**Joint actuator modules for small robots, two ratings**

**Who and why**
- Builders of small humanoids and desktop arms now join motor, gearing, sensors and drive themselves. They want one module per joint: bolt it in, plug it in.

**Ratings at 48 V**
- Short unit: 3 N m rated, 7 N m peak, 410 rpm; holds 1.5 kg on a 200 mm lever.
- Long unit: 9 N m rated, 30 N m peak, 105 rpm; holds 4.6 kg on the same lever.

**Use**
- Turns endlessly. Can be turned by hand without power; no holding brake.
- Knows its angle within the output turn at switch-on, without moving.
- Free play at the output: 12 arcminutes at most.
- Output carries, one at a time: 1,000 N across, 250 N along the axis, 25 N m of tilt.
- Dry indoor use. Grease must not reach motor or sensors.

**Size and mass**
- At most 63 mm across; 52 mm (short) and 60 mm (long) overall.
- At most 380 g and 470 g.

**Must fit**
- Output: 35 mm register, 1 mm proud; six M3 on a 27 mm circle; three 4 mm dowels on 24 mm, midway between screws.
- Body front: six M3 on 50 mm, from 0°; four 3 mm dowels on 50 mm at 45, 105, 225 and 285°.
- Body rear: four M3 on 38 mm and four 2 mm dowels on 53 mm, all at 45° and every 90°.
- Supply 36 to 60 V, CAN-FD bus, XT30 (2+2) plugs. Units must chain.

**Volume, cost, maker**
- 1,500 of each a year.
- Making cost: at most €250 (short) and €340 (long).
- Maker: a precision machine shop that cuts its own small gears. It cannot nitride, and there is no money for moulds or casting dies.

The designer's answer:

**What the ratings ask**

The levers need 1.5 × 9.81 × 0.2 = 2.9 N m and 4.6 × 9.81 × 0.2 = 9.0 N m, so the rated torques are the holding loads. The long unit's 30 N m peak sizes the gears, pins and dowels.

**1. One motor for both units**

A motor for each rating would mean two designs at 1,500 a year. One design at 3,000 serves the cost aim, if the ratios allow it. I take a bought frameless outer-rotor motor, 43 × 10 mm: 0.33 N m rated, 0.9 N m peak, 104 rpm/V, so 4,990 rpm unloaded at 48 V.

- Short: torque needs at least 3 / 0.33 = 9.1:1; speed allows at most 4,990 / 410 = 12.2:1. I choose 10:1.
- Long: peak torque needs 30 / 0.9 = 33:1; speed allows 4,990 / 105 = 47.5:1. I choose 42:1.

Board, rotor hub, output bearing and thermal pad are common too.

**2. Planetary gearing, one stage or two**

A strain-wave set suits high ratios but not 10:1, so the family would need two kinds of gearing, one of them bought complete. Planetary gears suit both units and the shop, and can be driven backwards.

- Short: 12, 48 and 108 teeth, module 0.4. The ring's pitch circle is 43.2 mm and fits a 46.8 mm seat; at module 0.5 it would be 54 mm.
- Long: one stage of 42:1 with a 12-tooth sun needs a 492-tooth ring, 197 mm across at module 0.4. Two stages do it: 12/30/72 for 7:1, then 16/32/80 for 6:1, at module 0.5.

Twelve-tooth suns would be undercut, so suns are shifted by +0.3 and planets by −0.3.

**3. Planet pins behind the user's dowels**

Both output stages put their pins on the 24 mm circle, in line with the user's dowels. Turning the pins 60° would put the cage screws behind the dowels, and those holes would meet. So both sets are blind: 4.2 mm dowel hole, 0.7 mm wall, 2.6 mm pin hole, in a 7.5 mm flange.

At 30 N m each pin carries 30 / (3 × 0.012) = 833 N. Held at one end, a 4 mm pin would see 833 × 3.75 / 6.28 = 497 MPa. A cage on the far ends halves that.

The cage returns half the torque. In the short unit, friction does it with 525 N of clamp per M2.5 screw. The long unit would need 2,250 N, or 660 MPa in the screw, so three 3 mm dowels take it.

**4. Tilt on a 5 mm bearing**

Two ball bearings with centres 5 mm apart would each see 25 / 0.005 = 5,000 N. One crossed roller bearing, 34 × 45 × 5 mm, gives 2,400 × 0.0395 / 2 = 47 N m static.

The cage posts clamp its inner ring on the flange's collar. The front plate nips its outer ring by 0.02 mm against a steel shim, chosen from ground grades for each unit. That costs gauging time but avoids holding 0.02 mm over a stack of parts.

**5. Shell and torque path**

The rear dowels on 53 mm set the diameter: 57 mm leaves 1 mm outside them. Flats 53 mm apart let the socket mouths lie flush.

Front plate, housing, driver ring and cover are 6061-T6. The long housing holds about 27 cm³, so steel would add 140 g and break the mass limit. Turning and milling from stock avoids dies.

The ring gears are bonded in the housing. The long unit's second ring takes 25 N m, about 1.2 MPa in the bond. Two pins clock the rings as they slide in.

**6. Grease on one side, magnets on the other**

A lip seal at rotor speed would add drag to every back-driven move. Instead the rotor hub's 8 mm neck runs with 0.2 mm radial gap in a 0.8 mm wall of the long housing, or in the short unit's cage plate. At the output there is a 0.3 mm gap ahead of the sealed bearing.

**7. Output angle from the rotor end**

A sensor at the output would need wiring past the gears. Instead, one sensor reads the rotor and another reads a wheel geared to it.

- Short: 27 to 40 teeth; the pair repeats after 40 rotor turns, four output turns.
- Long: 25 to 42 teeth; it repeats after 42 rotor turns, one output turn.

Neighbouring readings lie at least 360 / 42 = 8.6° apart on the wheel, against about 0.6° of tooth play. The wheels are acetal, to run dry.

**8. Leads, heat and sockets**

No cable crosses the joint. Eight short leads pass a 4.2 × 19 mm slot to a keyed plug. Six 100 V transistors pass heat to the cover through a silicone pad squeezed from 1.5 to 1.2 mm. Two equal sockets, one in each flat, allow chaining.

**Making**

- Shell: 6061-T6, turned, milled, anodised.
- Flanges, cages, rotor hub: 7075-T6, turned and milled; the flanges are anodised.
- Ring gears: 42CrMo4 bought at 30 HRC, turned and broached. They are not quenched afterwards, because their thin rims must stay round.
- Planets, second sun, rotor shafts: 16MnCr5, hobbed and case-hardened; bores and journals ground.
- Middle carrier and its pins: heat-treated 42CrMo4, turned; the carrier is also milled and broached, and the pins are ground.
- Encoder pinions: stainless 303; wheels: acetal; both hobbed.
- Shim: laser-cut 301 strip, ground. Pad: die-cut. Board: FR4.
- Bought: motor, bearings, needle cages, planet pins, washers, magnets, dowels, screws, connectors.

**Assembly and service**

1. Press bearing and pins on the flange; add washers, needles and planets; screw on the cage. The short unit's shim goes on before its planets. On the long unit the centre bearing and the cage's dowels go into the flange first, and the first stage follows the cage.
2. Slide the ring gears into the housing along their pins with retaining compound; lay in the long unit's shim.
3. Insert the gear set, fit the front plate, and run the gears slowly before the compound sets, so the rings centre themselves.
4. Build stator, rotor and encoder gears on the driver ring; screw it to the housing, turning the sun into mesh.
5. Fit board, plug, pad and cover. Calibrate, then measure play round one turn.

Four cover screws open the board for service. The bonded gearbox is exchanged with its housing.

**Check against the brief**

- Torque: to be tested. The motor gives 0.33 × 10 = 3.3 N m and 0.9 × 42 = 38 N m before losses. The long unit's ring teeth, not nitrided, see an estimated 640 MPa at the flank at peak; their life is the main doubt. Before release it has to be worked out with uneven sharing between the planets; if it falls short, the teeth must be wider or the steel harder.
- Lever loads: not shown yet, as the ratings are untested. The short unit needs 2.94 N m of its 3, and its motor has 3.3 before losses; the long unit's 9 N m holds 9 / (9.81 × 0.2) = 4.59 kg, the brief's 4.6, with no reserve for the lever's own mass, which counts as load. Its motor has 0.33 × 42 = 13.9 N m before losses; heat and tooth life have to be tested at both rated torques.
- Speed: to be tested under load. It needs 4,100 and 4,410 rpm of the motor's 4,990.
- Size: met; 57 of 63 mm across, 46 of 52 and 53.3 of 60 mm overall.
- Mass: met; nominally 310 and 398 g. My sum of the pieces is higher, about 334 and 413 g, still inside 380 and 470 g.
- Output loads: to be confirmed by the bearing's supplier. Worked out, 25 N m is within 47 N m. The 1,000 N, 5 mm ahead of the rollers, counts as 1,000 + 2 × 5,000 / 39.5 = 1,250 N, and 250 N along the axis as 0.44 × 250 = 110 N, both within 2,400 N.
- Endless turning: met; no stop or cable crosses the joint.
- Turning by hand: to be tested; nothing in the gearing locks. A loaded arm falls when power is cut. The instructions therefore call for a brake in the robot, one that closes without power, at every joint where that fall could hurt someone.
- Angle at switch-on: met by the tooth counts; 0.6° of play is well inside half a step, 4.3°.
- Play: to be tested on every unit. Nominally (0.02 + 0.01) / 12 gives 8.6 arcminutes, and 9.7 for the long unit. The loosest needle fit would exceed 12, so such units get other planets.
- Supply and bus: to be tested. There is no brake chopper; the bridge shuts off at 65 V, so braking on a 60 V supply can trip it and drop the arm. This stays open: the braking energy must be worked out, and the supply or an added chopper must take it up.
- Chaining: met, within 15 A per socket. Two long units at their 9.6 A peak exceed that, so the instructions call for a 15 A fuse at the supply of each chain, and for a limit in the robot's controller that keeps the sum of the chain's currents below 15 A.
- Mounting faces: met; circles, angles and sizes are the brief's. With the long unit held only by its rear, two cover dowels 50.2 mm apart bear 597 / (2 × 1.3) = 230 MPa at peak, under the 276 MPa yield of 6061-T6.
- Grease: to be tested; the gaps are not contact seals. The open gap at the output suits dry indoor use only.
- Cost: not costed. The common motor and board, stock metal and planetary gears serve it; shim grading works against it. Both units must be priced against €250 and €340 before release.
- Shop limits: met; no nitriding, moulds or casting dies.

design.py (build123d, millimetres) builds the pieces and their assembly, and ends with product, the parts list, where each made piece names the folder of its shop programs. Its other words: bodies: what moves as one, the first standing still; joins: how the copies of a body hold; joints: a tree, each at 0 in the pose drawn; couples: gears, screws, belts and cables; cables: drawn only; order: each copy with the way it comes from, and how far; show: about six seconds of the product at work; part_of: the larger machine; carries: the load of its use; yearly: how many are made in a year; spec: the ratings, loads, sizes and flows of such a product; drives: what moves each axis; tools: tool points with their payload; tolerances: datums, sizes and fits that matter, by piece. Part 1 of 2:

FILE: design.py
"""Planetary joint actuators of 57 mm: the short 10:1 unit and the long 42:1 unit, lying side by side.

Each piece is built about z, its axis, which points to the output. Levels named _Z are measured from a unit's
front face, heights named _H from its rear face. Angles run anticlockwise, seen from the output.
"""
import math
from types import SimpleNamespace

from build123d import *


# ---------------------------------------------------------------- shell
BODY_D = 57
FLATS = 53  # across the two flats
PLATE_T = 5
SEAM = 0.15  # chamfer on each side of a seam
EDGE = 0.25  # chamfer on outside edges
BREAK = 0.2  # chamfer on small edges and the mouths of holes
LEAD_IN = 0.3  # chamfer on seats and spigots
SLIP = 0.03  # play of a spigot or a bonded seat
PILOT = 0.08  # play of a spigot that only leads its piece on to dowels or screws
PRESS = 0.02  # interference of a press fit
BEARING_PRESS = 0.004  # the same on a bearing's journal, k5; only one ring of a bearing is pressed, so that it keeps its play
BEARING_BOND = 0.02  # play of a bearing ring that is bonded
ACETAL_PRESS = 0.04  # interference of an acetal spindle
MAGNET_PRESS = 0.1  # of a sintered magnet, which is sized to 0.05, in acetal
PITCH = {1.6: 0.35, 2: 0.4, 2.5: 0.45, 3: 0.5}  # ISO 261 coarse threads
CLEARANCE = {2: 2.2, 2.5: 2.7}  # ISO 273 fine holes
DRILL_POINT = 0.3  # height of a 118 degree point, in diameters

# ---------------------------------------------------------------- mounting faces
MOUNT_THREAD = 3
MOUNT_DEPTH = 5
MOUNT_R = 25  # 6 x M3 and 4 dowel holes on 50
MOUNT_ANGLES = range(0, 360, 60)
MOUNT_DOWEL_D = 3.03
MOUNT_DOWEL_ANGLES = (45, 105, 225, 285)
FLANGE_D = 35
FLANGE_PROUD = 1
FLANGE_THREAD_R = 13.5  # 6 x M3 on 27
FLANGE_THREAD_ANGLES = range(30, 360, 60)
FLANGE_DOWEL_R = 12  # 3 dowel holes on 24, in line with the planet pins
FLANGE_DOWEL_D = 4.03
FLANGE_DOWEL_DEPTH = 4.2  # blind: a wall parts them from the planet pins
THIRDS = (0, 120, 240)  # dowel holes and planets
BETWEEN = (60, 180, 300)  # pockets and cage posts
POCKET_W = 4.4
POCKET_FROM = 5.1
FLOOR_BLEND = 0.5  # at the floors of the pockets and of the cover's windows
PILOT_BLEND = 0.4  # where the flange meets its collar
CENTRE_HOLE_D = 8.6  # in the long unit's flange
REAR_MOUNT_R = 19  # 4 x M3 on 38
REAR_MOUNT_DEPTH = 3
REAR_DOWEL_R = 26.5  # 4 dowel holes on 53
REAR_DOWEL_D = 2.03
REAR_ANGLES = (45, 135, 225, 315)

# ---------------------------------------------------------------- front plate
SCREW_R = 26  # M2.5 cap screws in open notches
SCREW_THREAD, SCREW_L = 2.5, 8
NOTCH_W = 5.2
SMALL_SCREW_R = 25.4  # M2 cap screws of the long unit
SMALL_THREAD, SMALL_SCREW_L = 2, 8
SMALL_NOTCH_W = 4.1
JACK_THREAD = 1.6  # in the long unit's empty notches, to lift the plate off its dowels
JACK_NOTCH_W = 3
FRONT_THREAD_DEPTH = 6.5
PLATE_DOWEL_D, PLATE_DOWEL_L = 3, 10
PLATE_DOWEL_SUNK = 0.8  # below the front face
PLATE_DOWEL_DEPTH = PLATE_DOWEL_SUNK + PLATE_DOWEL_L - PLATE_T  # every dowel is pressed to the floor of its hole
KNURL_TEETH, KNURL_DEPTH = 30, 0.08  # on the heads of the front screws
TONGUE_W, TONGUE_T = 19, 0.5  # keys that clock the short unit's plate at the flats
TONGUE_ROOT = 2.5  # radius where a key meets the spigot
TONGUE_FLARE = (5, 7)  # the keys' seats widen so far across and inward
LIP_T = 0.8
SPIGOT_L = 1.2  # it ends short of the thickest bearing shim

# ---------------------------------------------------------------- output stage
BEARING_BORE, BEARING_OD, BEARING_W = 34, 45, 5  # crossed roller bearing in the section of the 5 mm series
ROLLER_D, ROLLERS = 2, 48
ROLLER_CIRCLE = (BEARING_BORE + BEARING_OD) / 2
BEARING_Z = -1.5  # its front face
FLANGE_BACK_Z = BEARING_Z - BEARING_W
SHOULDER_D = 41.4  # inside of the plate's shoulder, which clamps the outer ring
SHIM_BORE, SHIM_OD, SHIM_ROOM = 42.4, 46.6, 0.8
NIP = 0.02  # the shim is so much thicker than its room, and the plate's screws clamp the outer ring on it
SHIM_T = SHIM_ROOM + NIP  # the nominal grade: shims are ground in steps of NIP from 0.74 to 0.96, and a gauge picks one for each unit
COLLAR_BACK_Z = BEARING_Z - NIP  # the flange's seat is turned so much shorter than the gauged inner rings of each lot, and the cage's posts clamp the ring on the collar
GEAR_SEAT_D = 46.8  # housing bore of the ring gears
RING_GEAR_Z = FLANGE_BACK_Z - SHIM_ROOM
KEY_D, KEY_R, KEY_ANGLES = 3, 24.1, (15, 195)  # they stand captive in the housing's grooves, and clock the ring gears as these slide in
KEY_HOLE_D = 3.05
KEY_Z = RING_GEAR_Z - 0.4  # the longest pin of a batch stays under the shim
PIN_D, PIN_L, PIN_HOLE_D = 4, 11.8, 3.97  # planet pins: needle rollers DIN 5402, 3.99 to 4 across
PIN_DEPTH, PIN_END_PLAY = 2.6, 0.1  # pressed to the floor of a blind hole in the flange; the cage's hole is blind too
PIN_Z = FLANGE_BACK_Z + PIN_DEPTH
NEEDLE_D, NEEDLE_W, NEEDLES = 1.5, 6.8, 7  # needle cage K4x7x7
NEEDLE_RACE_D = PIN_D + 2 * NEEDLE_D + 0.01  # the planets' bores, 7 G6: the needles run with 0.005 to 0.024 of play
WASHER_OD, WASHER_T = 8, 0.2  # DIN 988
PLANET_W = 6.9
PLANET_FLOAT = 0.2
PLANET_HUB_D, THIN_PLANET_W = 10, 5  # the short unit's planets
PLANET_Z = FLANGE_BACK_Z - WASHER_T - PLANET_FLOAT / 2 - PLANET_W
POST_L = PLANET_W + PLANET_FLOAT + 2 * WASHER_T
CAGE_Z = FLANGE_BACK_Z - POST_L  # front face of the cage's plate
CAGE_PIN_HOLE_D, CAGE_PIN_DEPTH = 4.01, PIN_L + PIN_END_PLAY - PIN_DEPTH - POST_L
POSTS_D, SHORT_CAGE_T, LONG_CAGE_T = 37.8, 3, 2.5
POST_CORNER = 0.8
CAGE_SCREW_R, CAGE_SCREW_L = 14.8, 10
CAGE_HEAD_D, CAGE_HEAD_Z = 4.8, -13
CAGE_THREAD_DEPTH = 4.3
CAGE_DOWEL_D, CAGE_DOWEL_L, CAGE_DOWEL_R = 3, 8, 11  # ISO 8734; they bring the long cage's half of 30 N m to the flange
DOWEL_ROOM = 0.5  # beyond a dowel's free end

# ---------------------------------------------------------------- what keeps the grease in the gearbox
SEAL_GAP = 0.2  # radial, of a gap seal
NECK_D, NECK_L = 8, 1.2  # of the rotor hub; it runs in the long housing's wall or in the short cage's plate
NECK_BORE = NECK_D + 2 * SEAL_GAP
GREASE_WALL_T = 0.8  # across the long housing
GREASE_PLATE_D = 42  # the short cage's plate, which runs in its housing's rib

# ---------------------------------------------------------------- gears: 20 degree involute teeth
PRESSURE_ANGLE = 20
SHIFT = 0.3  # suns plus, planets and rings minus
BACKLASH = 0.02
RING_ADDENDUM = 0.9  # in modules; cut back to clear the planets' roots


def gear(module, teeth, shift=0.0, thinned=0.0):
    pitch_d = module * teeth
    return SimpleNamespace(module=module, teeth=teeth, shift=shift, thinned=thinned, pitch_d=pitch_d,
                           tip_d=pitch_d + 2 * module * (1 + shift), root_d=pitch_d - 2 * module * (1.25 - shift))


def stage(module, sun, planet):
    ring = gear(module, sun + 2 * planet, -SHIFT)
    ring.tip_d, ring.root_d = ring.pitch_d - 2 * module * RING_ADDENDUM, ring.pitch_d + 2 * module * (1.25 - SHIFT)
    return SimpleNamespace(sun=gear(module, sun, SHIFT), planet=gear(module, planet, -SHIFT, BACKLASH), ring=ring,
                           pin_r=module * (sun + planet) / 2, ratio=1 + ring.teeth / sun)


SINGLE_STAGE = stage(0.4, 12, 48)  # 10:1
FIRST_STAGE = stage(0.5, 12, 30)  # 7:1
SECOND_STAGE = stage(0.5, 16, 32)  # 6:1
ENCODER_MODULE, ENCODER_BACKLASH = 0.3, 0.06

# ---------------------------------------------------------------- the long unit's first stage
RUN_GAP = 0.4  # between parts that turn past each other
CARRIER_Z = CAGE_Z - LONG_CAGE_T - RUN_GAP  # front face of the middle carrier's plate
CARRIER_T, CARRIER_LOBE_R = 2, 4
CARRIER_HUB_D, CARRIER_HUB_L = 12.5, 2.7
CARRIER_BOSS_D, CARRIER_BOSS_L = 5.4, 0.5  # under each planet bearing's inner ring
CARRIER_BACK_Z = CARRIER_Z - CARRIER_T
SPLINE_D, SPLINE_BORE = 8.6, 7.4  # the second sun's teeth, turned down, drive the carrier
CENTRE_BORE, JOURNAL_COLLAR_D, JOURNAL_END_Z = 5, 6.2, -0.5
JOURNAL_D = CENTRE_BORE + BEARING_PRESS
CENTRE_BEARING_OD, CENTRE_BEARING_W, CENTRE_BEARING_Z = 10, 4, -0.6  # MR105-2RS, outer ring
CENTRE_RACE_D, CENTRE_SEAL_D = 6.3, 8.9  # rim of the seal
SECOND_SUN_Z = FLANGE_BACK_Z - WASHER_T  # front end of its teeth
PLANET_BEARING_BORE, PLANET_BEARING_OD, PLANET_BEARING_W, PLANET_RACE_D = 4, 10, 3, 5.8  # ball bearing MR104
PLANET_SEAT_D = PLANET_BEARING_OD - 0.007  # N6, as this ring turns under its load; 0.003 to 0.008 of the bearing's play is left
FIRST_PLANET_W, PLANET_LIP_D, PLANET_LIP_T = 4, 8.6, 0.8  # the bearing is pressed against the lip
PLANET_BEARING_Z = CARRIER_BACK_Z - CARRIER_BOSS_L - PLANET_BEARING_W
FIRST_PLANET_Z = PLANET_BEARING_Z - PLANET_LIP_T
HEAD_D, HEAD_T = 5.5, 0.5  # of the carrier pins and of the rotor hub's nose
CARRIER_PIN_D, CARRIER_PIN_L = 3.995, 5.4  # g5: it slides in the bearing, and its head clamps the inner ring on the boss
SLEEVE_BORE, SLEEVE_L = 42.6, 4.7  # collar of the first ring gear
SLEEVE_SEAT_L, FIRST_RING_D, FIRST_RING_L = 6.5, 41, 9.3

# ---------------------------------------------------------------- motor
ROTOR_ROOM_D = 48.6
STATOR_D, STATOR_BORE, STACK_L = 43, 28, 10
STATOR_FLAT_X = -13.3  # a flat in its bore and on its hub turns the leads to their slot
STACK_H = 14.4
SLOTS, TOOTH_W, YOKE_D, SHOE_T, SLOT_GAP = 24, 2, 31.6, 0.7, 1.3
COIL_T, COIL_END, COIL_FROM, COIL_TO = 1, 2, 16, 20.6
LACING_D, LACING_T = 38, 0.7  # ring of the coils' connections
POLES, MAGNET_W, AIR_GAP = 28, 4, 0.25
ROTOR_D, ROTOR_BORE = 48, 46
WEB_H, WEB_T = 26.6, 1  # rotor hub
ROTOR_FRONT_H = WEB_H + WEB_T
SUN_H = ROTOR_FRONT_H + NECK_L
RIM_L, RIM_BORE, BOSS_D = 2, 43.6, 9
VENT_D, VENT_R, VENTS = 10, 13.5, 6
SMALL_BORE, SMALL_OD, SMALL_W, SMALL_RACE_D = 4, 9, 4, 5.6  # ball bearing 684
SMALL_JOURNAL_D = SMALL_BORE + BEARING_PRESS
SLIDING_SEAT_D = SMALL_OD + 0.007  # H7: the front bearing floats on its wave washer
SPACER_T = 0.3  # shim against the rear bearing's inner ring
REAR_BEARING_H, FRONT_BEARING_H = 13.6, 20.1
HUB_SEAT_H = FRONT_BEARING_H + SMALL_W
KNURL_D = 4.03  # the rotor hub's seat
WAVE_OD, WAVE_ID, WAVE_T, WAVE_HIGH = 8.8, 7.2, 0.12, 0.6  # free height 0.9
RIB_D = 7.6  # shoulder between the rotor bearings
CLIP_GROOVE_D, CLIP_GROOVE_W, CLIP_T = 3.8, 0.5, 0.4  # DIN 471 4 x 0.4
CLIP_H = REAR_BEARING_H - SPACER_T - CLIP_T  # the wave washer draws this wall of the groove against the clip
THERMISTOR_D, THERMISTOR_L, THERMISTOR_R, THERMISTOR_ANGLE = 1.1, 3, 19.8, 180

# ---------------------------------------------------------------- driver ring
RING_BORE, BOARD_POCKET_D = 47.4, 47
WALL_H, WALL_T = 10.8, 1.2  # between board and motor
RING_SPIGOT_H, RING_SPIGOT_BORE = 14, 46
STATOR_SHOULDER_D = 30.4
HOLLOW_OD, HOLLOW_ID, HOLLOW_H = 24.8, 12, 16  # pocket in the stator hub
CLIP_ROOM_D = 10.4
RING_SCREW_R, RING_SCREW_L, RING_SCREW_H = 26, 10, 7  # six M2 into the housing
RING_SCREW_ANGLES = range(0, 360, 60)
RING_NOTCH_W, REAR_THREAD_DEPTH = 4, 6.2
RING_DOWEL_D, RING_DOWEL_L, RING_DOWEL_ANGLES = 2, 8, (45, 195)  # ISO 8734, m6 in the housing's H7 holes
LUG_W = 5.4  # under the board's screws
CORNER_R = 2.2  # inside corners of milled pockets
LEAD_SLOT_X, LEAD_SLOT_W, LEAD_SLOT_L = -18.4, 4.2, 19  # the motor leads' way through the wall
LAMP_D, LAMP_H = 1.5, 5.7
LAMP_L = (BODY_D - RING_BORE) / 2 + 1

# ---------------------------------------------------------------- encoders
ENCODER_H = 8.9  # rear faces of both gears
# Each magnet has both poles on its face, so its field ends close by: 65 mT at its own sensor and 0.2 mT at the other
SENSOR_MAGNET_D, SENSOR_MAGNET_T, MAGNET_POCKET_L = 4, 1, 1.5
MAGNET_FLOOR_H = ENCODER_H + MAGNET_POCKET_L
STUB_D, STUB_H, STUB_L = 3, 10.5, 1.6  # the rotor shaft's rear end
WHEEL_W, WHEEL_HUB_D, WHEEL_HUB_H, WHEEL_NOSE_D = 1.5, 6, 11, 4.2
WHEEL_BEARING_H = 11.3
TINY_BORE, TINY_OD, TINY_W, TINY_RACE_D = 3, 7, 3, 4.3  # ball bearing 683
TINY_SEAT_D = TINY_OD + SLIP
WHEEL_RELIEF_D, WHEEL_RELIEF_L = 5.5, 0.4

# ---------------------------------------------------------------- board, sockets and cover
BOARD_D, BOARD_T, BOARD_H = 46.6, 1.2, 6.1
BOARD_SCREW_X, BOARD_SCREW_Y, BOARD_SCREW_L = 10.5, 17.8, 5
BOARD_SCREWS = [(sx * BOARD_SCREW_X, sy * BOARD_SCREW_Y) for sy in (1, -1) for sx in (1, -1)]
BOARD_LUGS = [(math.hypot(x, y), math.degrees(math.atan2(y, x)), LUG_W) for x, y in BOARD_SCREWS]
BOARD_NOTCH_X, BOARD_NOTCH_W, BOARD_CORNER = -17.3, 19, 1
SOCKET_W, SOCKET_T, SOCKET_L = 14.4, 5.3, 10  # XT30 (2+2) right-angle socket, length
SOCKET_WALL, SOCKET_DEPTH, SOCKET_KEY = 0.7, 6.5, 1
SOCKET_DIVIDER_X, SOCKET_DIVIDER_T = 3, 0.5
SOCKET_ANGLES = (0, 180)
POWER_PIN_D, POWER_PIN_SUNK, POWER_PIN_TIP, POWER_PIN_DIMPLE = 2, 0.2, 0.55, 0.8
PLUS_X, MINUS_X = -4.3, 0.7  # as on every XT30, minus lies at the mouth's chamfered end
POWER_LEG_D, POWER_LEG_Y, POWER_HOLE_D = 1.6, -8.3, 1.8
BUS_PIN_D, BUS_PIN_X, BUS_PITCH, BUS_PIN_SUNK = 0.6, 4.9, 2, 3
BUS_LEG_Y, BUS_HOLE_D = (-7.3, -9.1), 0.8
LEG_L = 2
WINDOW_GAP = 0.1  # above and below the socket
HEADER_X, HEADER_W, HEADER_T, HEADER_BACK, HEADER_FRONT = -8, 20, 2, 3.4, 4.2  # Pico-Lock 2.0, 8 ways
PLUG_W, PLUG_L, PLUG_T, PLUG_IN = 16.4, 6.5, 1.4, 1
MOTOR_WAYS = ("U", "U", "V", "MOTOR_NTC", "GND", "V", "W", "W")  # of the plug, from -y
LEAD_PITCH, LEAD_D, SENSE_LEAD_D, LEAD_BEND = 2, 1, 0.5, 3.6
LEAD_X, LEAD_LOOP_X = -17.6, -20  # they leave the winding and swing out, with slack to draw the plug and lift it clear of the ring
FET_W, FET_T, FET_X, FET_Y, FET_PITCH = 3.3, 1, 0.6, 4.7, 4  # three transistors on each side, clear of the rotor's sensor
FETS = sorted((FET_X, side * (FET_Y + FET_PITCH * k)) for side in (-1, 1) for k in range(3))
SENSOR_W, SENSOR_T = 3, 0.9  # QFN-16
PAD_W, PAD_L, PAD_T, PAD_CORNER, PAD_SQUEEZE = 4, 28.8, 1.5, 0.5, 0.3
PEDESTAL_H = BOARD_H - FET_T - PAD_T + PAD_SQUEEZE
FLOOR_T, COVER_LIP_H, COVER_BORE, COVER_LUG_W = 1.2, 4.8, 45.8, 6
COVER_LUGS = [(REAR_MOUNT_R, a, COVER_LUG_W) for a in REAR_ANGLES]
COVER_SCREW_R, COVER_SCREW_L, COVER_SCREW_ANGLES = 25.5, 8, (30, 150, 210, 330)  # four M2 on 51
COVER_DOWEL_L, COVER_DOWEL_ANGLES = 6, (15, 165)  # they let the cover on one way only, and bring the rear mounting's torque to the ring
COVER_DOWEL_OUT = 1.8  # out of the ring
COUNTERSINK_D, COVER_THREAD_DEPTH = 4.6, 5.8
COVER_HEAD_D = 2.24 * SMALL_THREAD  # ISO 10642
SOCKET_RELIEF_Y = 15

# ---------------------------------------------------------------- the two units
SHORT = SimpleNamespace(
    name="Short", index=0, length=45, housing_l=27, cover_t=3.8,
    place=(0, 0), yaw=0, output_angle=49,
    mouth_d=35.6, notch_depth=2.8, notch_corner=0, screws=(30, 135, 165, 210, 315, 345), small_screws=(), jacks=(), dowels=(),
    tongue_t=TONGUE_T, pocket_to=16, pocket_depth=1.5, window_w=15, cover_window=(-7.5, 8.7), lamp_angle=-13,
    collar_d=37.6, collar_z=-1,
    ring_gear_l=5.7, seat_l=8, rib_d=GREASE_PLATE_D + 2 * SEAL_GAP, key_l=6,
    cage_d=GREASE_PLATE_D, cage_t=SHORT_CAGE_T, cage_bore=NECK_BORE,
    planet_room_r=10.3, sun_room_r=10.3, cage_dowels=(),  # friction under the cage's screws holds three times its share of 7 N m
    input=SINGLE_STAGE, output=SINGLE_STAGE, ratio=SINGLE_STAGE.ratio, sun_l=8.7,
    pinion=gear(ENCODER_MODULE, 27), wheel=gear(ENCODER_MODULE, 40, thinned=ENCODER_BACKLASH),  # repeat after 4 output turns
    rated=3, peak=7, rpm=410, payload=1.5, grams=310)
LONG = SimpleNamespace(
    name="Long", index=1, length=52.3, housing_l=35.7, cover_t=2.9,
    place=(76.7, -6.5), yaw=2.3, output_angle=11,
    mouth_d=38.6, notch_depth=2.6, notch_corner=0.5, screws=(30, 150, 210, 330), small_screws=(75, 135, 255, 315), jacks=(90, 270), dowels=(165, 345),
    tongue_t=0, pocket_to=15, pocket_depth=1.2, window_w=14.7, cover_window=(-7.35, 7.35), lamp_angle=-10,
    collar_d=38, collar_z=0,
    ring_gear_l=6.7, seat_l=15.5, rib_d=41.6, key_l=12,
    cage_d=POSTS_D, cage_t=LONG_CAGE_T, cage_bore=13.5,
    planet_room_r=8.8, sun_room_r=8, cage_dowels=BETWEEN,
    input=FIRST_STAGE, output=SECOND_STAGE, ratio=FIRST_STAGE.ratio * SECOND_STAGE.ratio, sun_l=4.2,
    pinion=gear(ENCODER_MODULE, 25), wheel=gear(ENCODER_MODULE, 42, thinned=ENCODER_BACKLASH),  # repeat after 1 output turn
    rated=9, peak=30, rpm=105, payload=4.6, grams=398)
UNITS = (SHORT, LONG)
WHEEL_X = (LONG.pinion.pitch_d + LONG.wheel.pitch_d) / 2  # the same in both units

UP = (Align.CENTER, Align.CENTER, Align.MIN)
DOWN = (Align.CENTER, Align.CENTER, Align.MAX)


# ================================================================ sketches and holes that several pieces use
def polar(r, angle):
    return r * math.cos(math.radians(angle)), r * math.sin(math.radians(angle))


def circle_of(r, angles, z=0, rear=False):
    """Places for holes on a circle, in a face that looks to the output or to the rear."""
    return [Location((*polar(r, a), z), (180 if rear else 0, 0, 0)) for a in angles]


def corners(profile):
    """The (diameter, z) corners of a turned profile; a third number chamfers its corner."""
    points = []
    for before, (d, z, *size), after in zip(profile[-1:] + profile, profile, profile[1:] + profile[:1]):
        for other in (before, after) if size else ():
            share = size[0] / math.hypot((other[0] - d) / 2, other[1] - z)
            points.append((d + (other[0] - d) * share, z + (other[1] - z) * share))
        if not size:
            points.append((d, z))
    return points


def half_section(profile):
    with BuildSketch(Plane.XZ) as sketch:
        with BuildLine():
            Polyline([(d / 2, z) for d, z in corners(profile)], close=True)
        make_face()
    return sketch.sketch


def tube_profile(bore, outside, length, edge=BREAK):
    return [(bore, length, edge), (outside, length, edge), (outside, 0, edge), (bore, 0, edge)]


def drilled_depth(thread, depth):
    return depth + 1.5 * PITCH[thread]


class Drilled(BasePartObject):
    """A hole into the face at each location, with a chamfered mouth, ending in the drill's point or flat."""

    def __init__(self, d, depth, mouth=BREAK, point=True):
        top = [(0, 0), (d + 2 * mouth, 0), (d, -mouth)] if mouth else [(0, 0), (d, 0)]
        section = half_section([*top, (d, -depth), (0, -depth - DRILL_POINT * d * point)])
        super().__init__(Solid.revolve(section.face(), 360, Axis.Z), mode=Mode.SUBTRACT)


class Tapped(BasePartObject):
    """A blind tapped hole: the thread at its major diameter, and the tap drill's hole under it."""

    def __init__(self, d, depth, mouth=BREAK, point=True):
        core, bottom = d - PITCH[d], -drilled_depth(d, depth)
        section = half_section([(0, 0), (d + 2 * mouth, 0), (d, -mouth), (d, -depth), (core, -depth), (core, bottom), (0, bottom - DRILL_POINT * core * point)])
        super().__init__(Solid.revolve(section.face(), 360, Axis.Z), mode=Mode.SUBTRACT)


def flats(rear, front, rear_edge=SEAM, front_edge=SEAM):
    """What the two flats take off a shell between two levels, with the chamfers at their ends; seen along x."""
    y = FLATS / 2
    with BuildSketch(Plane.YZ) as sketch:
        with BuildLine():
            Polyline((y - rear_edge, rear), (BODY_D, rear), (BODY_D, front), (y - front_edge, front),
                     *[(y, front - front_edge)] * bool(front_edge), (y, rear + rear_edge), close=True)
        make_face()
        mirror(about=Plane.YZ)
    return sketch.sketch


def radial_slots(places, reach, z=0):
    """Slots of (radius, angle, width) that are round about their radius and run on by reach, outward or inward."""
    with BuildSketch(Plane.XY.offset(z)) as sketch:
        for r, angle, width in places:
            with Locations(polar(r + reach / 2, angle)):
                SlotCenterToCenter(abs(reach), width, rotation=angle)
    return sketch.sketch


def flank(wheel, inner_d, outer_d, thicker=0.0):
    """One flank of the tooth on +x as (radius, angle), from inside to outside."""
    alpha = math.radians(PRESSURE_ANGLE)
    base = wheel.pitch_d / 2 * math.cos(alpha)
    half = (math.pi / 2 + 2 * wheel.shift * math.tan(alpha) + (thicker - wheel.thinned) / wheel.module) / wheel.teeth + math.tan(alpha) - alpha
    first, last = (math.sqrt(max(d / 2 / base, 1) ** 2 - 1) for d in (inner_d, outer_d))
    rolls = [math.sqrt(first**2 + (last**2 - first**2) * (k / 4) ** 1.5) for k in range(5)]
    return [(base * math.hypot(1, t), math.degrees(half - t + math.atan(t))) for t in rolls]


def toothed(wheel, inner_d, outer_d, z=0, thicker=0.0):
    """The outline of a spur gear between two diameters; for a ring gear, that of its hole."""
    side, step = flank(wheel, inner_d, outer_d, thicker), 360 / wheel.teeth
    (foot_r, foot), (tip_r, tip) = side[0], side[-1]
    with BuildSketch(Plane.XY.offset(z)) as sketch:
        with BuildLine(mode=Mode.PRIVATE) as tooth:
            for way in (-1, 1):
                Spline([polar(r, way * a) for r, a in side])
                if foot_r > inner_d / 2 + 1e-6:
                    Line(polar(inner_d / 2, way * foot), polar(foot_r, way * foot))
            CenterArc((0, 0), tip_r, -tip, 2 * tip)
            CenterArc((0, 0), inner_d / 2, foot, step - 2 * foot)
        add(Face(Wire([edge.rotate(Axis.Z, k * step) for k in range(wheel.teeth) for edge in tooth.edges()])))
    return sketch.sketch


def tooth_gaps(wheel, z=0):
    """What the hob takes out of a blank."""
    # The hob's own root fillets are left out
    with BuildSketch(Plane.XY.offset(z)) as sketch:
        Circle(wheel.tip_d / 2 + 1)
        add(toothed(wheel, wheel.root_d, wheel.tip_d + 0.2 * wheel.module), mode=Mode.SUBTRACT)
    return sketch.sketch


# ================================================================ front plates
def plate_profile(unit, back=-PLATE_T):
    end, seat = -PLATE_T - SPIGOT_L, BEARING_OD + BEARING_BOND
    return [(unit.mouth_d, 0, BREAK), (BODY_D, 0), (BODY_D, back, SEAM), (GEAR_SEAT_D - SLIP, back), (GEAR_SEAT_D - SLIP, end, LEAD_IN),
            (seat, end, LEAD_IN), (seat, BEARING_Z), (SHOULDER_D, BEARING_Z), (SHOULDER_D, -LIP_T), (unit.mouth_d, -LIP_T)]


def plate_notches(unit):
    return ([(SCREW_R, a, NOTCH_W) for a in unit.screws] + [(SMALL_SCREW_R, a, SMALL_NOTCH_W) for a in unit.small_screws]
            + [(MOUNT_R, a, JACK_NOTCH_W) for a in unit.jacks])


def plate_face(unit):
    """The front face's outline, with its flats and notches."""
    with BuildSketch() as sketch:
        Circle(BODY_D / 2)
        Rectangle(2 * BODY_D, FLATS, mode=Mode.INTERSECT)
        plain = sketch.vertices()
        add(radial_slots(plate_notches(unit), NOTCH_W), mode=Mode.SUBTRACT)
        if unit.notch_corner:
            rim = [v for v in sketch.vertices() if abs(v.Y) > FLATS / 2 - 0.01 or math.hypot(v.X, v.Y) > BODY_D / 2 - 0.01]
            fillet([v for v in rim if all(v.distance_to(p) > 0.01 for p in plain)], unit.notch_corner)
    return sketch.sketch


def plate_relief():
    """The short plate's rear face, all but its spigot and its two keys."""
    with BuildSketch() as sketch:
        Circle(BODY_D)
        Circle((GEAR_SEAT_D - SLIP) / 2, mode=Mode.SUBTRACT)
        Rectangle(TONGUE_W, 2 * BODY_D, mode=Mode.SUBTRACT)
        fillet([v for v in sketch.vertices() if abs(v.X) < TONGUE_W and abs(v.Y) < FLATS / 2], TONGUE_ROOT)
    return sketch.sketch


def front_plate(unit):
    back = -PLATE_T - unit.tongue_t
    with BuildPart() as plate:
        revolve(half_section(plate_profile(unit)), Axis.Z)
        if unit.tongue_t:
            with BuildSketch(Plane.XY.offset(-PLATE_T)):
                Rectangle(TONGUE_W + 2 * TONGUE_ROOT, FLATS)
                Circle(BEARING_OD / 2 + 2 * LEAD_IN, mode=Mode.SUBTRACT)
                add(plate_relief(), mode=Mode.SUBTRACT)
            extrude(amount=-unit.tongue_t)
        extrude(flats(back, 0, front_edge=0), amount=BODY_D, both=True, mode=Mode.SUBTRACT)
        with BuildSketch():
            add(radial_slots([(r, a, width + 4 * unit.notch_corner) for r, a, width in plate_notches(unit)], NOTCH_W))
            add(plate_face(unit), mode=Mode.SUBTRACT)
        extrude(amount=-unit.notch_depth, mode=Mode.SUBTRACT)
        chamfer(plate.faces().sort_by(Axis.Z)[-1].outer_wire().edges(), BREAK)
        with Locations(circle_of(MOUNT_R, MOUNT_ANGLES)):
            Drilled(MOUNT_THREAD, -back, point=False)
        with Locations(circle_of(MOUNT_R, MOUNT_DOWEL_ANGLES) + circle_of(SCREW_R, unit.dowels)):
            Drilled(MOUNT_DOWEL_D, -back, SEAM, point=False)
        if unit.dowels:
            with Locations(circle_of(SCREW_R, unit.dowels, back, rear=True)):
                Drilled(MOUNT_DOWEL_D, PLATE_T / 2, LEAD_IN, point=False)
        for r, angles, d in ((SCREW_R, unit.screws, CLEARANCE[SCREW_THREAD]), (SMALL_SCREW_R, unit.small_screws, CLEARANCE[SMALL_THREAD]), (MOUNT_R, unit.jacks, JACK_THREAD)):
            if angles:
                with Locations(circle_of(r, angles)):
                    Drilled(d, -back, 0, point=False)
    return plate.part


def make_short_front_plate():
    return front_plate(SHORT)


def make_long_front_plate():
    return front_plate(LONG)


# ================================================================ housings
def rotor_room(unit):
    """Where the rotor's room ends, from the housing's front face."""
    return PLATE_T + ROTOR_FRONT_H + RUN_GAP - unit.length


def housing_profile(unit):
    end, room = -unit.housing_l, rotor_room(unit)
    wall = [(NECK_BORE, room, BREAK), (NECK_BORE, room + GREASE_WALL_T), (unit.rib_d, room + GREASE_WALL_T)] if unit is LONG else [(unit.rib_d, room, BREAK)]
    return [(GEAR_SEAT_D, 0, LEAD_IN), (BODY_D, 0, SEAM), (BODY_D, end, SEAM), (ROTOR_ROOM_D, end, LEAD_IN), (ROTOR_ROOM_D, room),
            *wall, (unit.rib_d, -unit.seat_l, LEAD_IN), (GEAR_SEAT_D, -unit.seat_l)]


def tongue_slots():
    """Seats of the short plate's keys; they open toward the bore to clear the keys' roots."""
    x, knee, (across, inward) = (TONGUE_W + SLIP) / 2, GEAR_SEAT_D / 2, TONGUE_FLARE
    with BuildSketch() as sketch:
        with BuildLine():
            Polyline((x, BODY_D), (-x, BODY_D), (-x, knee), (-x - across, knee - inward), (x + across, knee - inward), (x, knee), close=True)
        make_face()
        mirror(about=Plane.XZ)
    return sketch.sketch


def key_depth(unit):
    return unit.key_l - KEY_Z - PLATE_T


def housing(unit):
    end = -unit.housing_l
    with BuildPart() as tube:
        revolve(half_section(housing_profile(unit)), Axis.Z)
        extrude(flats(end, 0), amount=BODY_D, both=True, mode=Mode.SUBTRACT)
        if unit.tongue_t:
            extrude(tongue_slots(), amount=unit.tongue_t + SLIP, dir=(0, 0, -1), mode=Mode.SUBTRACT)
        with Locations(circle_of(SCREW_R, unit.screws)):
            Tapped(SCREW_THREAD, FRONT_THREAD_DEPTH, SEAM)
        if unit.small_screws:
            with Locations(circle_of(SMALL_SCREW_R, unit.small_screws)):
                Tapped(SMALL_THREAD, FRONT_THREAD_DEPTH, SEAM)
            with Locations(circle_of(SCREW_R, unit.dowels)):
                Drilled(PLATE_DOWEL_D - PRESS, PLATE_DOWEL_DEPTH, LEAD_IN, point=False)
        with Locations(circle_of(KEY_R, KEY_ANGLES)):
            Drilled(KEY_HOLE_D, key_depth(unit), LEAD_IN, point=False)
        with Locations(circle_of(RING_SCREW_R, RING_SCREW_ANGLES, end, rear=True)):
            Tapped(SMALL_THREAD, REAR_THREAD_DEPTH, SEAM)
        with Locations(circle_of(RING_SCREW_R, RING_DOWEL_ANGLES, end, rear=True)):
            Drilled(RING_DOWEL_D, RING_DOWEL_L / 2, LEAD_IN, point=False)
    return tube.part


def make_short_housing():
    return housing(SHORT)


def make_long_housing():
    return housing(LONG)


# ================================================================ driver rings, which carry stator, rotor bearings and board
def ring_front(unit):
    return unit.length - PLATE_T - unit.housing_l


def driver_ring_profile(unit):
    top, spigot, board = STACK_H + STACK_L, ROTOR_ROOM_D - PILOT, BOARD_H + BOARD_T
    rib, bonded = (REAR_BEARING_H + SMALL_W, FRONT_BEARING_H - WAVE_HIGH), SMALL_OD + BEARING_BOND
    return [(SLIDING_SEAT_D, top, LEAD_IN), (STATOR_BORE - SLIP, top, LEAD_IN), (STATOR_BORE - SLIP, STACK_H), (STATOR_SHOULDER_D, STACK_H),
            (STATOR_SHOULDER_D, RING_SPIGOT_H), (spigot, RING_SPIGOT_H, LEAD_IN), (spigot, ring_front(unit)), (BODY_D, ring_front(unit), SEAM),
            (BODY_D, unit.cover_t, SEAM), (RING_BORE, unit.cover_t, BREAK), (RING_BORE, board), (CLIP_ROOM_D, board), (CLIP_ROOM_D, REAR_BEARING_H - LEAD_IN),
            (bonded, REAR_BEARING_H - LEAD_IN, LEAD_IN), (bonded, rib[0]), (RIB_D, rib[0]), (RIB_D, rib[1]), (SLIDING_SEAT_D, rib[1])]


def lugged_pocket(d, lugs, z=0):
    """A round pocket that leaves lugs standing in from its wall."""
    with BuildSketch(Plane.XY.offset(z)) as sketch:
        Circle(d / 2)
        seam = sketch.vertices()[0]
        add(radial_slots(lugs, d / 4), mode=Mode.SUBTRACT)
        fillet([v for v in sketch.vertices() if math.hypot(v.X, v.Y) > d / 2 - 0.01 and v.distance_to(seam) > 0.01], CORNER_R)
    return sketch.sketch


def board_pocket(z=0):
    return lugged_pocket(BOARD_POCKET_D, BOARD_LUGS, z)


def lead_slot(z=0):
    with BuildSketch(Plane.XY.offset(z)) as sketch:
        with Locations((LEAD_SLOT_X, 0)):
            SlotOverall(LEAD_SLOT_L, LEAD_SLOT_W, rotation=90)
    return sketch.sketch


def stator_flat():
    """What the flat takes off the stator's hub, with its lead-in; seen along y."""
    x, top = STATOR_FLAT_X + SLIP, STACK_H + STACK_L
    with BuildSketch(Plane.XZ) as sketch:
        with BuildLine():
            Polyline((-STATOR_BORE, STACK_H), (x, STACK_H), (x, top - LEAD_IN), (x + LEAD_IN, top), (-STATOR_BORE, top), close=True)
        make_face()
    return sketch.sketch


def driver_ring(unit):
    front, board, floor = ring_front(unit), BOARD_H + BOARD_T, WALL_H + WALL_T
    with BuildPart() as ring:
        revolve(half_section(driver_ring_profile(unit)), Axis.Z)
        extrude(flats(unit.cover_t, front), amount=BODY_D, both=True, mode=Mode.SUBTRACT)
        for outside, inside, z in ((RING_SPIGOT_BORE, STATOR_SHOULDER_D, floor), (HOLLOW_OD, HOLLOW_ID, HOLLOW_H)):
            with BuildSketch(Plane.XY.offset(z)):
                Circle(outside / 2)
                Circle(inside / 2, mode=Mode.SUBTRACT)
            extrude(amount=STACK_L, mode=Mode.SUBTRACT)
        extrude(stator_flat(), amount=STATOR_BORE / 2, both=True, mode=Mode.SUBTRACT)
        extrude(board_pocket(board), amount=WALL_H - board, dir=(0, 0, 1), mode=Mode.SUBTRACT)
        with BuildSketch():  # socket windows, and room for the heads of the six screws
            Rectangle(unit.window_w, BODY_D)
        extrude(amount=BOARD_H + WINDOW_GAP, mode=Mode.SUBTRACT)
        extrude(radial_slots([(RING_SCREW_R, a, RING_NOTCH_W) for a in RING_SCREW_ANGLES], -RING_NOTCH_W), amount=RING_SCREW_H, dir=(0, 0, 1), mode=Mode.SUBTRACT)
        extrude(lead_slot(WALL_H), amount=WALL_T, dir=(0, 0, 1), mode=Mode.SUBTRACT)
        chamfer(ring.edges(Select.LAST).filter_by(Plane.XY), LEAD_IN)
        with Locations(circle_of(WHEEL_X, [0], WALL_H, rear=True)):
            Drilled(TINY_SEAT_D, WHEEL_BEARING_H + TINY_W - WALL_H, LEAD_IN, point=False)
            Drilled(WHEEL_RELIEF_D, WHEEL_BEARING_H + TINY_W + WHEEL_RELIEF_L - WALL_H, 0, point=False)
        with Locations([Location((x, y, board), (180, 0, 0)) for x, y in BOARD_SCREWS]):
            Drilled(SMALL_THREAD, floor - board, SEAM, point=False)
        with Locations(circle_of(RING_SCREW_R, RING_SCREW_ANGLES, front)):
            Drilled(CLEARANCE[SMALL_THREAD], front, 0, point=False)
        with Locations(circle_of(RING_SCREW_R, RING_DOWEL_ANGLES, front)):
            Drilled(RING_DOWEL_D + SLIP, RING_DOWEL_L / 2 + DOWEL_ROOM, LEAD_IN)
        with Locations(circle_of(COVER_SCREW_R, COVER_SCREW_ANGLES, unit.cover_t, rear=True)):
            Tapped(SMALL_THREAD, COVER_THREAD_DEPTH, SEAM)
        with Locations(circle_of(RING_SCREW_R, COVER_DOWEL_ANGLES, unit.cover_t, rear=True)):
            Drilled(RING_DOWEL_D, COVER_DOWEL_L - COVER_DOWEL_OUT, LEAD_IN, point=False)
        with Locations(Plane((*polar(BODY_D / 2, unit.lamp_angle), LAMP_H), z_dir=(*polar(1, unit.lamp_angle), 0)).location):
            Drilled(LAMP_D, LAMP_L, 0, point=False)
    return ring.part


def make_short_driver_ring():
    return driver_ring(SHORT)


def make_long_driver_ring():
    return driver_ring(LONG)


# ================================================================ rear covers
def cover_profile(unit):
    return [(0, COVER_LIP_H), (RING_BORE - PILOT, COVER_LIP_H, LEAD_IN), (RING_BORE - PILOT, unit.cover_t), (BODY_D, unit.cover_t, SEAM), (BODY_D, 0, EDGE), (0, 0)]


def pad_outline(margin=0.0):
    with BuildSketch() as sketch:
        RectangleRounded(PAD_W + 2 * margin, PAD_L + 2 * margin, PAD_CORNER + margin)
    return sketch.sketch


def cover_pocket(z=0):
    """The cover's inside: it leaves four lugs for the rear threads and a pedestal for the thermal pad."""
    with BuildSketch(Plane.XY.offset(z)) as sketch:
        add(lugged_pocket(COVER_BORE, COVER_LUGS))
        with Locations((FET_X, 0)):
            add(pad_outline(LEAD_IN), mode=Mode.SUBTRACT)
    return sketch.sketch


def cover_windows(unit, z=0):
    left, right = unit.cover_window
    with BuildSketch(Plane.XY.offset(z)) as sketch:
        for angle in SOCKET_ANGLES:
            with Locations(Rot(0, 0, angle) * Pos((left + right) / 2, SOCKET_RELIEF_Y)):
                RectangleRounded(right - left, FLATS / 2, CORNER_R, align=(Align.CENTER, Align.MIN))
    return sketch.sketch


def rear_cover(unit):
    with BuildPart(mode=Mode.PRIVATE) as windows:
        extrude(cover_windows(unit, BOARD_H - SOCKET_T - WINDOW_GAP), amount=COVER_LIP_H, dir=(0, 0, 1))
        fillet(windows.edges().group_by(Axis.Z)[0], FLOOR_BLEND)
    with BuildPart() as cover:
        revolve(half_section(cover_profile(unit)), Axis.Z)
        extrude(flats(0, unit.cover_t, rear_edge=EDGE), amount=BODY_D, both=True, mode=Mode.SUBTRACT)
        extrude(cover_pocket(FLOOR_T), amount=COVER_LIP_H, dir=(0, 0, 1), mode=Mode.SUBTRACT)
        with Locations((FET_X, 0, PEDESTAL_H)):
            Box(PAD_W + 2, PAD_L + 2, COVER_LIP_H, align=UP, mode=Mode.SUBTRACT)
        add(windows.part, mode=Mode.SUBTRACT)
        with Locations(circle_of(REAR_MOUNT_R, REAR_ANGLES, rear=True)):
            Tapped(MOUNT_THREAD, REAR_MOUNT_DEPTH, point=False)
        with Locations(circle_of(REAR_DOWEL_R, REAR_ANGLES, rear=True)):
            Drilled(REAR_DOWEL_D, unit.cover_t, SEAM, point=False)
        with Locations(circle_of(RING_SCREW_R, COVER_DOWEL_ANGLES, unit.cover_t)):
            Drilled(RING_DOWEL_D + SLIP, COVER_DOWEL_OUT + DOWEL_ROOM, LEAD_IN, point=False)
        with Locations(circle_of(COVER_SCREW_R, COVER_SCREW_ANGLES, rear=True)):
            Drilled(CLEARANCE[SMALL_THREAD], unit.cover_t, (COUNTERSINK_D - CLEARANCE[SMALL_THREAD]) / 2, point=False)
    return cover.part


def make_short_rear_cover():
    return rear_cover(SHORT)


def make_long_rear_cover():
    return rear_cover(LONG)


def make_thermal_pad():
    with BuildPart() as pad:
        extrude(pad_outline(), amount=PAD_T)
    return pad.part


# ================================================================ output flanges and planet cages
def flange_profile(unit):
    seat, centre = BEARING_BORE + BEARING_PRESS, CENTRE_BEARING_OD + BEARING_BOND
    outside = [(FLANGE_D, FLANGE_PROUD, BREAK), (FLANGE_D, unit.collar_z), (unit.collar_d, unit.collar_z, SEAM), (unit.collar_d, COLLAR_BACK_Z),
               (seat, COLLAR_BACK_Z), (seat, FLANGE_BACK_Z, LEAD_IN)]
    if unit is SHORT:
        return [(0, FLANGE_PROUD), *outside, (0, FLANGE_BACK_Z)]
    return [(CENTRE_HOLE_D, FLANGE_PROUD, BREAK), *outside, (centre, FLANGE_BACK_Z, LEAD_IN), (centre, CENTRE_BEARING_Z), (CENTRE_HOLE_D, CENTRE_BEARING_Z)]


def flange_pocket(unit):
    with BuildSketch() as sketch:
        with Locations(((POCKET_FROM + unit.pocket_to) / 2, 0)):
            SlotOverall(unit.pocket_to - POCKET_FROM, POCKET_W)
    return sketch.sketch

def flange(unit):
    with BuildPart() as disc:
        revolve(half_section(flange_profile(unit)), Axis.Z)
        fillet(disc.edges().filter_by(GeomType.CIRCLE).filter_by_position(Axis.Z, unit.collar_z, unit.collar_z).sort_by(SortBy.RADIUS)[0], PILOT_BLEND)
        with BuildSketch(Plane.XY.offset(FLANGE_PROUD)):
            with PolarLocations(0, len(BETWEEN), BETWEEN[0]):
                add(flange_pocket(unit))
        extrude(amount=-unit.pocket_depth, mode=Mode.SUBTRACT)
        fillet(disc.edges(Select.LAST).group_by(Axis.Z)[0], FLOOR_BLEND)
        chamfer([e for w in disc.faces().sort_by(Axis.Z)[-1].inner_wires() if len(w.edges()) > 1 for e in w.edges()], SEAM)
        with Locations(circle_of(FLANGE_THREAD_R, FLANGE_THREAD_ANGLES, FLANGE_PROUD)):
            Tapped(MOUNT_THREAD, MOUNT_DEPTH)
        with Locations(circle_of(FLANGE_DOWEL_R, THIRDS, FLANGE_PROUD)):
            Drilled(FLANGE_DOWEL_D, FLANGE_DOWEL_DEPTH, point=False)
        with Locations(circle_of(unit.output.pin_r, THIRDS, FLANGE_BACK_Z, rear=True)):
            Drilled(PIN_HOLE_D, PIN_DEPTH, LEAD_IN, point=False)
        with Locations(circle_of(CAGE_SCREW_R, BETWEEN, FLANGE_BACK_Z, rear=True)):
            Tapped(SCREW_THREAD, CAGE_THREAD_DEPTH, SEAM, point=False)
        if unit.cage_dowels:
            with Locations(circle_of(CAGE_DOWEL_R, unit.cage_dowels, FLANGE_BACK_Z, rear=True)):
                Drilled(CAGE_DOWEL_D - PRESS, CAGE_DOWEL_L / 2, LEAD_IN, point=False)
    return disc.part


def make_short_flange():
    return flange(SHORT)


def make_long_flange():
    return flange(LONG)


def cage_back(unit):
    return CAGE_Z - unit.cage_t


def cage_profile(unit):
    top = unit.cage_t + POST_L
    plate = [(POSTS_D, unit.cage_t), (unit.cage_d, unit.cage_t, BREAK)] if unit.cage_d > POSTS_D else []
    return [(unit.cage_bore, top, BREAK), (POSTS_D, top, BREAK), *plate, (unit.cage_d, 0, LEAD_IN), (unit.cage_bore, 0, LEAD_IN)]


def cage_room(unit, z=0):
    """What is milled away round the three posts."""
    with BuildSketch(Plane.XY.offset(z)) as sketch:
        Circle(POSTS_D / 2 + POST_CORNER)
        with PolarLocations(FLANGE_DOWEL_R, len(THIRDS)):
            Circle(unit.planet_room_r, mode=Mode.SUBTRACT)
        Circle(unit.sun_room_r, mode=Mode.SUBTRACT)
        Circle(POSTS_D / 2 + SLIP, mode=Mode.INTERSECT)
        fillet(sketch.vertices(), POST_CORNER)
        posts = sketch.sketch
        Circle(POSTS_D)
        add(posts, mode=Mode.SUBTRACT)
    return sketch.sketch


def planet_cage(unit):
    top = unit.cage_t + POST_L
    with BuildPart() as cage:
        revolve(half_section(cage_profile(unit)), Axis.Z)
        extrude(cage_room(unit, unit.cage_t), amount=POST_L, dir=(0, 0, 1), mode=Mode.SUBTRACT)
        with Locations(circle_of(FLANGE_DOWEL_R, THIRDS, unit.cage_t)):
            Drilled(CAGE_PIN_HOLE_D, CAGE_PIN_DEPTH, LEAD_IN, point=False)
        with Locations(circle_of(CAGE_SCREW_R, BETWEEN, rear=True)):
            Drilled(CAGE_HEAD_D, CAGE_HEAD_Z - cage_back(unit), 0, point=False)
            Drilled(CLEARANCE[SCREW_THREAD], top, 0, point=False)
        if unit.cage_dowels:
            with Locations(circle_of(CAGE_DOWEL_R, unit.cage_dowels, top)):
                Drilled(CAGE_DOWEL_D + PRESS, CAGE_DOWEL_L / 2 + DOWEL_ROOM, LEAD_IN)
    return cage.part


def make_short_cage():
    return planet_cage(SHORT)


def make_long_cage():
    return planet_cage(LONG)


def make_bearing_shim():
    with BuildPart() as shim:
        with BuildSketch():
            Circle(SHIM_OD / 2)
            Circle(SHIM_BORE / 2, mode=Mode.SUBTRACT)
        extrude(amount=SHIM_T)
    return shim.part


# ================================================================ gears
def ring_gear_profile(unit):
    seat, bore = GEAR_SEAT_D - SLIP, unit.output.ring.tip_d
    return [(bore, unit.ring_gear_l, LEAD_IN), (seat, unit.ring_gear_l, LEAD_IN), (seat, 0, LEAD_IN), (bore, 0, LEAD_IN)]


def first_ring_profile():
    seat, bore = GEAR_SEAT_D - SLIP, FIRST_STAGE.ring.tip_d
    teeth_end, shoulder = FIRST_RING_L - SLEEVE_L, FIRST_RING_L - SLEEVE_SEAT_L
    return [(SLEEVE_BORE, FIRST_RING_L, BREAK), (seat, FIRST_RING_L, LEAD_IN), (seat, shoulder, LEAD_IN), (FIRST_RING_D, shoulder), (FIRST_RING_D, 0, LEAD_IN),
            (bore, 0, LEAD_IN), (bore, teeth_end, LEAD_IN), (SLEEVE_BORE, teeth_end)]


def seat_end(profile):
    """The level at which a ring gear's seat ends, and stands on the housing's shoulder or on the other ring."""
    return min(z for d, z, *_ in profile if d == GEAR_SEAT_D - SLIP)


def ring_gear(profile, teeth):
    # Cut in steel that is sold at 30 HRC and never quenched after, so that it stays round; a gear maker would nitride it too
    length = max(z for d, z in corners(profile))
    with BuildPart() as ring:
        revolve(half_section(profile), Axis.Z)
        extrude(toothed(teeth, teeth.tip_d - 0.2 * teeth.module, teeth.root_d), amount=length, dir=(0, 0, 1), mode=Mode.SUBTRACT)
        with Locations(circle_of(KEY_R, KEY_ANGLES, seat_end(profile), rear=True)):
            Drilled(KEY_HOLE_D, length, LEAD_IN, point=False)
    return ring.part


def make_short_ring_gear():
    return ring_gear(ring_gear_profile(SHORT), SINGLE_STAGE.ring)


def make_first_ring_gear():
    return ring_gear(first_ring_profile(), FIRST_STAGE.ring)


def make_second_ring_gear():
    return ring_gear(ring_gear_profile(LONG), SECOND_STAGE.ring)


def spur_gear(profile, wheel, start, end):
    with BuildPart() as blank:
        revolve(half_section(profile), Axis.Z)
        extrude(tooth_gaps(wheel, start), amount=end - start, dir=(0, 0, 1), mode=Mode.SUBTRACT)
    return blank.part


def short_planet_profile():
    tip, hub = SINGLE_STAGE.planet.tip_d, (PLANET_W - THIN_PLANET_W) / 2
    return [(NEEDLE_RACE_D, PLANET_W, LEAD_IN), (PLANET_HUB_D, PLANET_W), (PLANET_HUB_D, PLANET_W - hub), (tip, PLANET_W - hub, BREAK),
            (tip, hub, BREAK), (PLANET_HUB_D, hub), (PLANET_HUB_D, 0), (NEEDLE_RACE_D, 0, LEAD_IN)]


def first_planet_profile():
    tip = FIRST_STAGE.planet.tip_d
    return [(PLANET_SEAT_D, FIRST_PLANET_W, LEAD_IN), (tip, FIRST_PLANET_W, BREAK), (tip, 0, BREAK), (PLANET_LIP_D, 0, SEAM),
            (PLANET_LIP_D, PLANET_LIP_T), (PLANET_SEAT_D, PLANET_LIP_T)]


def second_planet_profile():
    return tube_profile(NEEDLE_RACE_D, SECOND_STAGE.planet.tip_d, PLANET_W, LEAD_IN)


def make_short_planet():
    return spur_gear(short_planet_profile(), SINGLE_STAGE.planet, 0, PLANET_W)


def make_first_planet():
    return spur_gear(first_planet_profile(), FIRST_STAGE.planet, 0, FIRST_PLANET_W)


def make_second_planet():
    return spur_gear(second_planet_profile(), SECOND_STAGE.planet, 0, PLANET_W)


def rotor_shaft_profile(unit):
    tip, end, groove = unit.input.sun.tip_d, SUN_H + unit.sun_l, CLIP_H + CLIP_GROOVE_W
    return [(0, end), (tip, end, LEAD_IN), (tip, SUN_H), (KNURL_D, SUN_H), (KNURL_D, HUB_SEAT_H + HEAD_T), (SMALL_JOURNAL_D, HUB_SEAT_H + BREAK),
            (SMALL_JOURNAL_D, groove), (CLIP_GROOVE_D, groove), (CLIP_GROOVE_D, CLIP_H), (SMALL_JOURNAL_D, CLIP_H),
            (SMALL_JOURNAL_D, STUB_H + STUB_L, 0.1), (STUB_D + PRESS, STUB_H + STUB_L), (STUB_D + PRESS, STUB_H, BREAK), (0, STUB_H)]


def make_short_rotor_shaft():
    return spur_gear(rotor_shaft_profile(SHORT), SINGLE_STAGE.sun, SUN_H, SUN_H + SHORT.sun_l)


def make_long_rotor_shaft():
    return spur_gear(rotor_shaft_profile(LONG), FIRST_STAGE.sun, SUN_H, SUN_H + LONG.sun_l)


def second_sun_profile():
    tip, collar, shoulder = SECOND_STAGE.sun.tip_d, CENTRE_BEARING_Z - CENTRE_BEARING_W, CARRIER_Z + CARRIER_HUB_L
    return [(0, JOURNAL_END_Z), (JOURNAL_D, JOURNAL_END_Z, BREAK), (JOURNAL_D, collar), (JOURNAL_COLLAR_D, collar), (JOURNAL_COLLAR_D, SECOND_SUN_Z),
            (tip, SECOND_SUN_Z, LEAD_IN), (tip, shoulder), (SPLINE_D, shoulder), (SPLINE_D, CARRIER_BACK_Z, LEAD_IN), (0, CARRIER_BACK_Z)]


def make_second_sun():
    return spur_gear(second_sun_profile(), SECOND_STAGE.sun, CARRIER_BACK_Z, SECOND_SUN_Z)


def carrier_profile():
    top, outside = CARRIER_T + CARRIER_HUB_L, 2 * (FIRST_STAGE.pin_r + CARRIER_LOBE_R + BREAK)
    return [(SPLINE_BORE, top, LEAD_IN), (CARRIER_HUB_D, top, BREAK), (CARRIER_HUB_D, CARRIER_T), (outside, CARRIER_T), (outside, -CARRIER_BOSS_L),
            (SPLINE_BORE, -CARRIER_BOSS_L, BREAK)]


def carrier_outline():
    with BuildSketch() as sketch:
        RegularPolygon(FIRST_STAGE.pin_r, len(THIRDS))
        offset(amount=CARRIER_LOBE_R)
    return sketch.sketch


SPLINE_HOLE = (SECOND_STAGE.sun, SPLINE_BORE - 0.1, SPLINE_D - PRESS)  # the sun's tips are the press fit


def make_middle_carrier():
    with BuildPart() as carrier:
        revolve(half_section(carrier_profile()), Axis.Z)
        extrude(carrier_outline(), amount=CARRIER_T + CARRIER_HUB_L, both=True, mode=Mode.INTERSECT)
        with BuildSketch():
            Circle(BODY_D / 2)
            with PolarLocations(FIRST_STAGE.pin_r, len(THIRDS)):
                Circle(CARRIER_BOSS_D / 2, mode=Mode.SUBTRACT)
        extrude(amount=-CARRIER_BOSS_L, mode=Mode.SUBTRACT)
        extrude(toothed(*SPLINE_HOLE), amount=CARRIER_T + CARRIER_HUB_L, dir=(0, 0, 1), mode=Mode.SUBTRACT)
        with Locations(circle_of(FIRST_STAGE.pin_r, THIRDS, -CARRIER_BOSS_L, rear=True)):
            Drilled(PIN_HOLE_D, CARRIER_T + CARRIER_BOSS_L, LEAD_IN, point=False)
    return carrier.part


def carrier_pin_profile():
    return [(0, CARRIER_PIN_L), (CARRIER_PIN_D, CARRIER_PIN_L, LEAD_IN), (CARRIER_PIN_D, 0), (HEAD_D, 0), (HEAD_D, -HEAD_T, SEAM), (0, -HEAD_T)]


def make_carrier_pin():
    with BuildPart() as pin:
        revolve(half_section(carrier_pin_profile()), Axis.Z)
    return pin.part


# ================================================================ rotor hub and encoder gears
def rotor_hub_profile():
    rim, seat = WEB_H - RIM_L, ROTOR_BORE - SLIP
    return [(SMALL_BORE, SUN_H, LEAD_IN), (NECK_D, SUN_H, BREAK), (NECK_D, ROTOR_FRONT_H), (ROTOR_D, ROTOR_FRONT_H, BREAK), (ROTOR_D, WEB_H), (seat, WEB_H),
            (seat, rim, LEAD_IN), (HEAD_D, rim), (HEAD_D, HUB_SEAT_H), (SMALL_BORE, HUB_SEAT_H, SEAM)]


def make_rotor_hub():
    with BuildPart() as hub:
        revolve(half_section(rotor_hub_profile()), Axis.Z)
        with BuildSketch(Plane.XY.offset(WEB_H)):
            Circle(RIM_BORE / 2)
            Circle(BOSS_D / 2, mode=Mode.SUBTRACT)
        extrude(amount=-RIM_L, mode=Mode.SUBTRACT)
        with PolarLocations(VENT_R, VENTS):
            Hole(VENT_D / 2)
    return hub.part


def pinion_profile(unit):
    top, pocket = STUB_H + STUB_L, SENSOR_MAGNET_D + SLIP
    return [(STUB_D, top, SEAM), (unit.pinion.tip_d, top, SEAM), (unit.pinion.tip_d, ENCODER_H, SEAM), (pocket, ENCODER_H, LEAD_IN),
            (pocket, MAGNET_FLOOR_H), (STUB_D, MAGNET_FLOOR_H)]
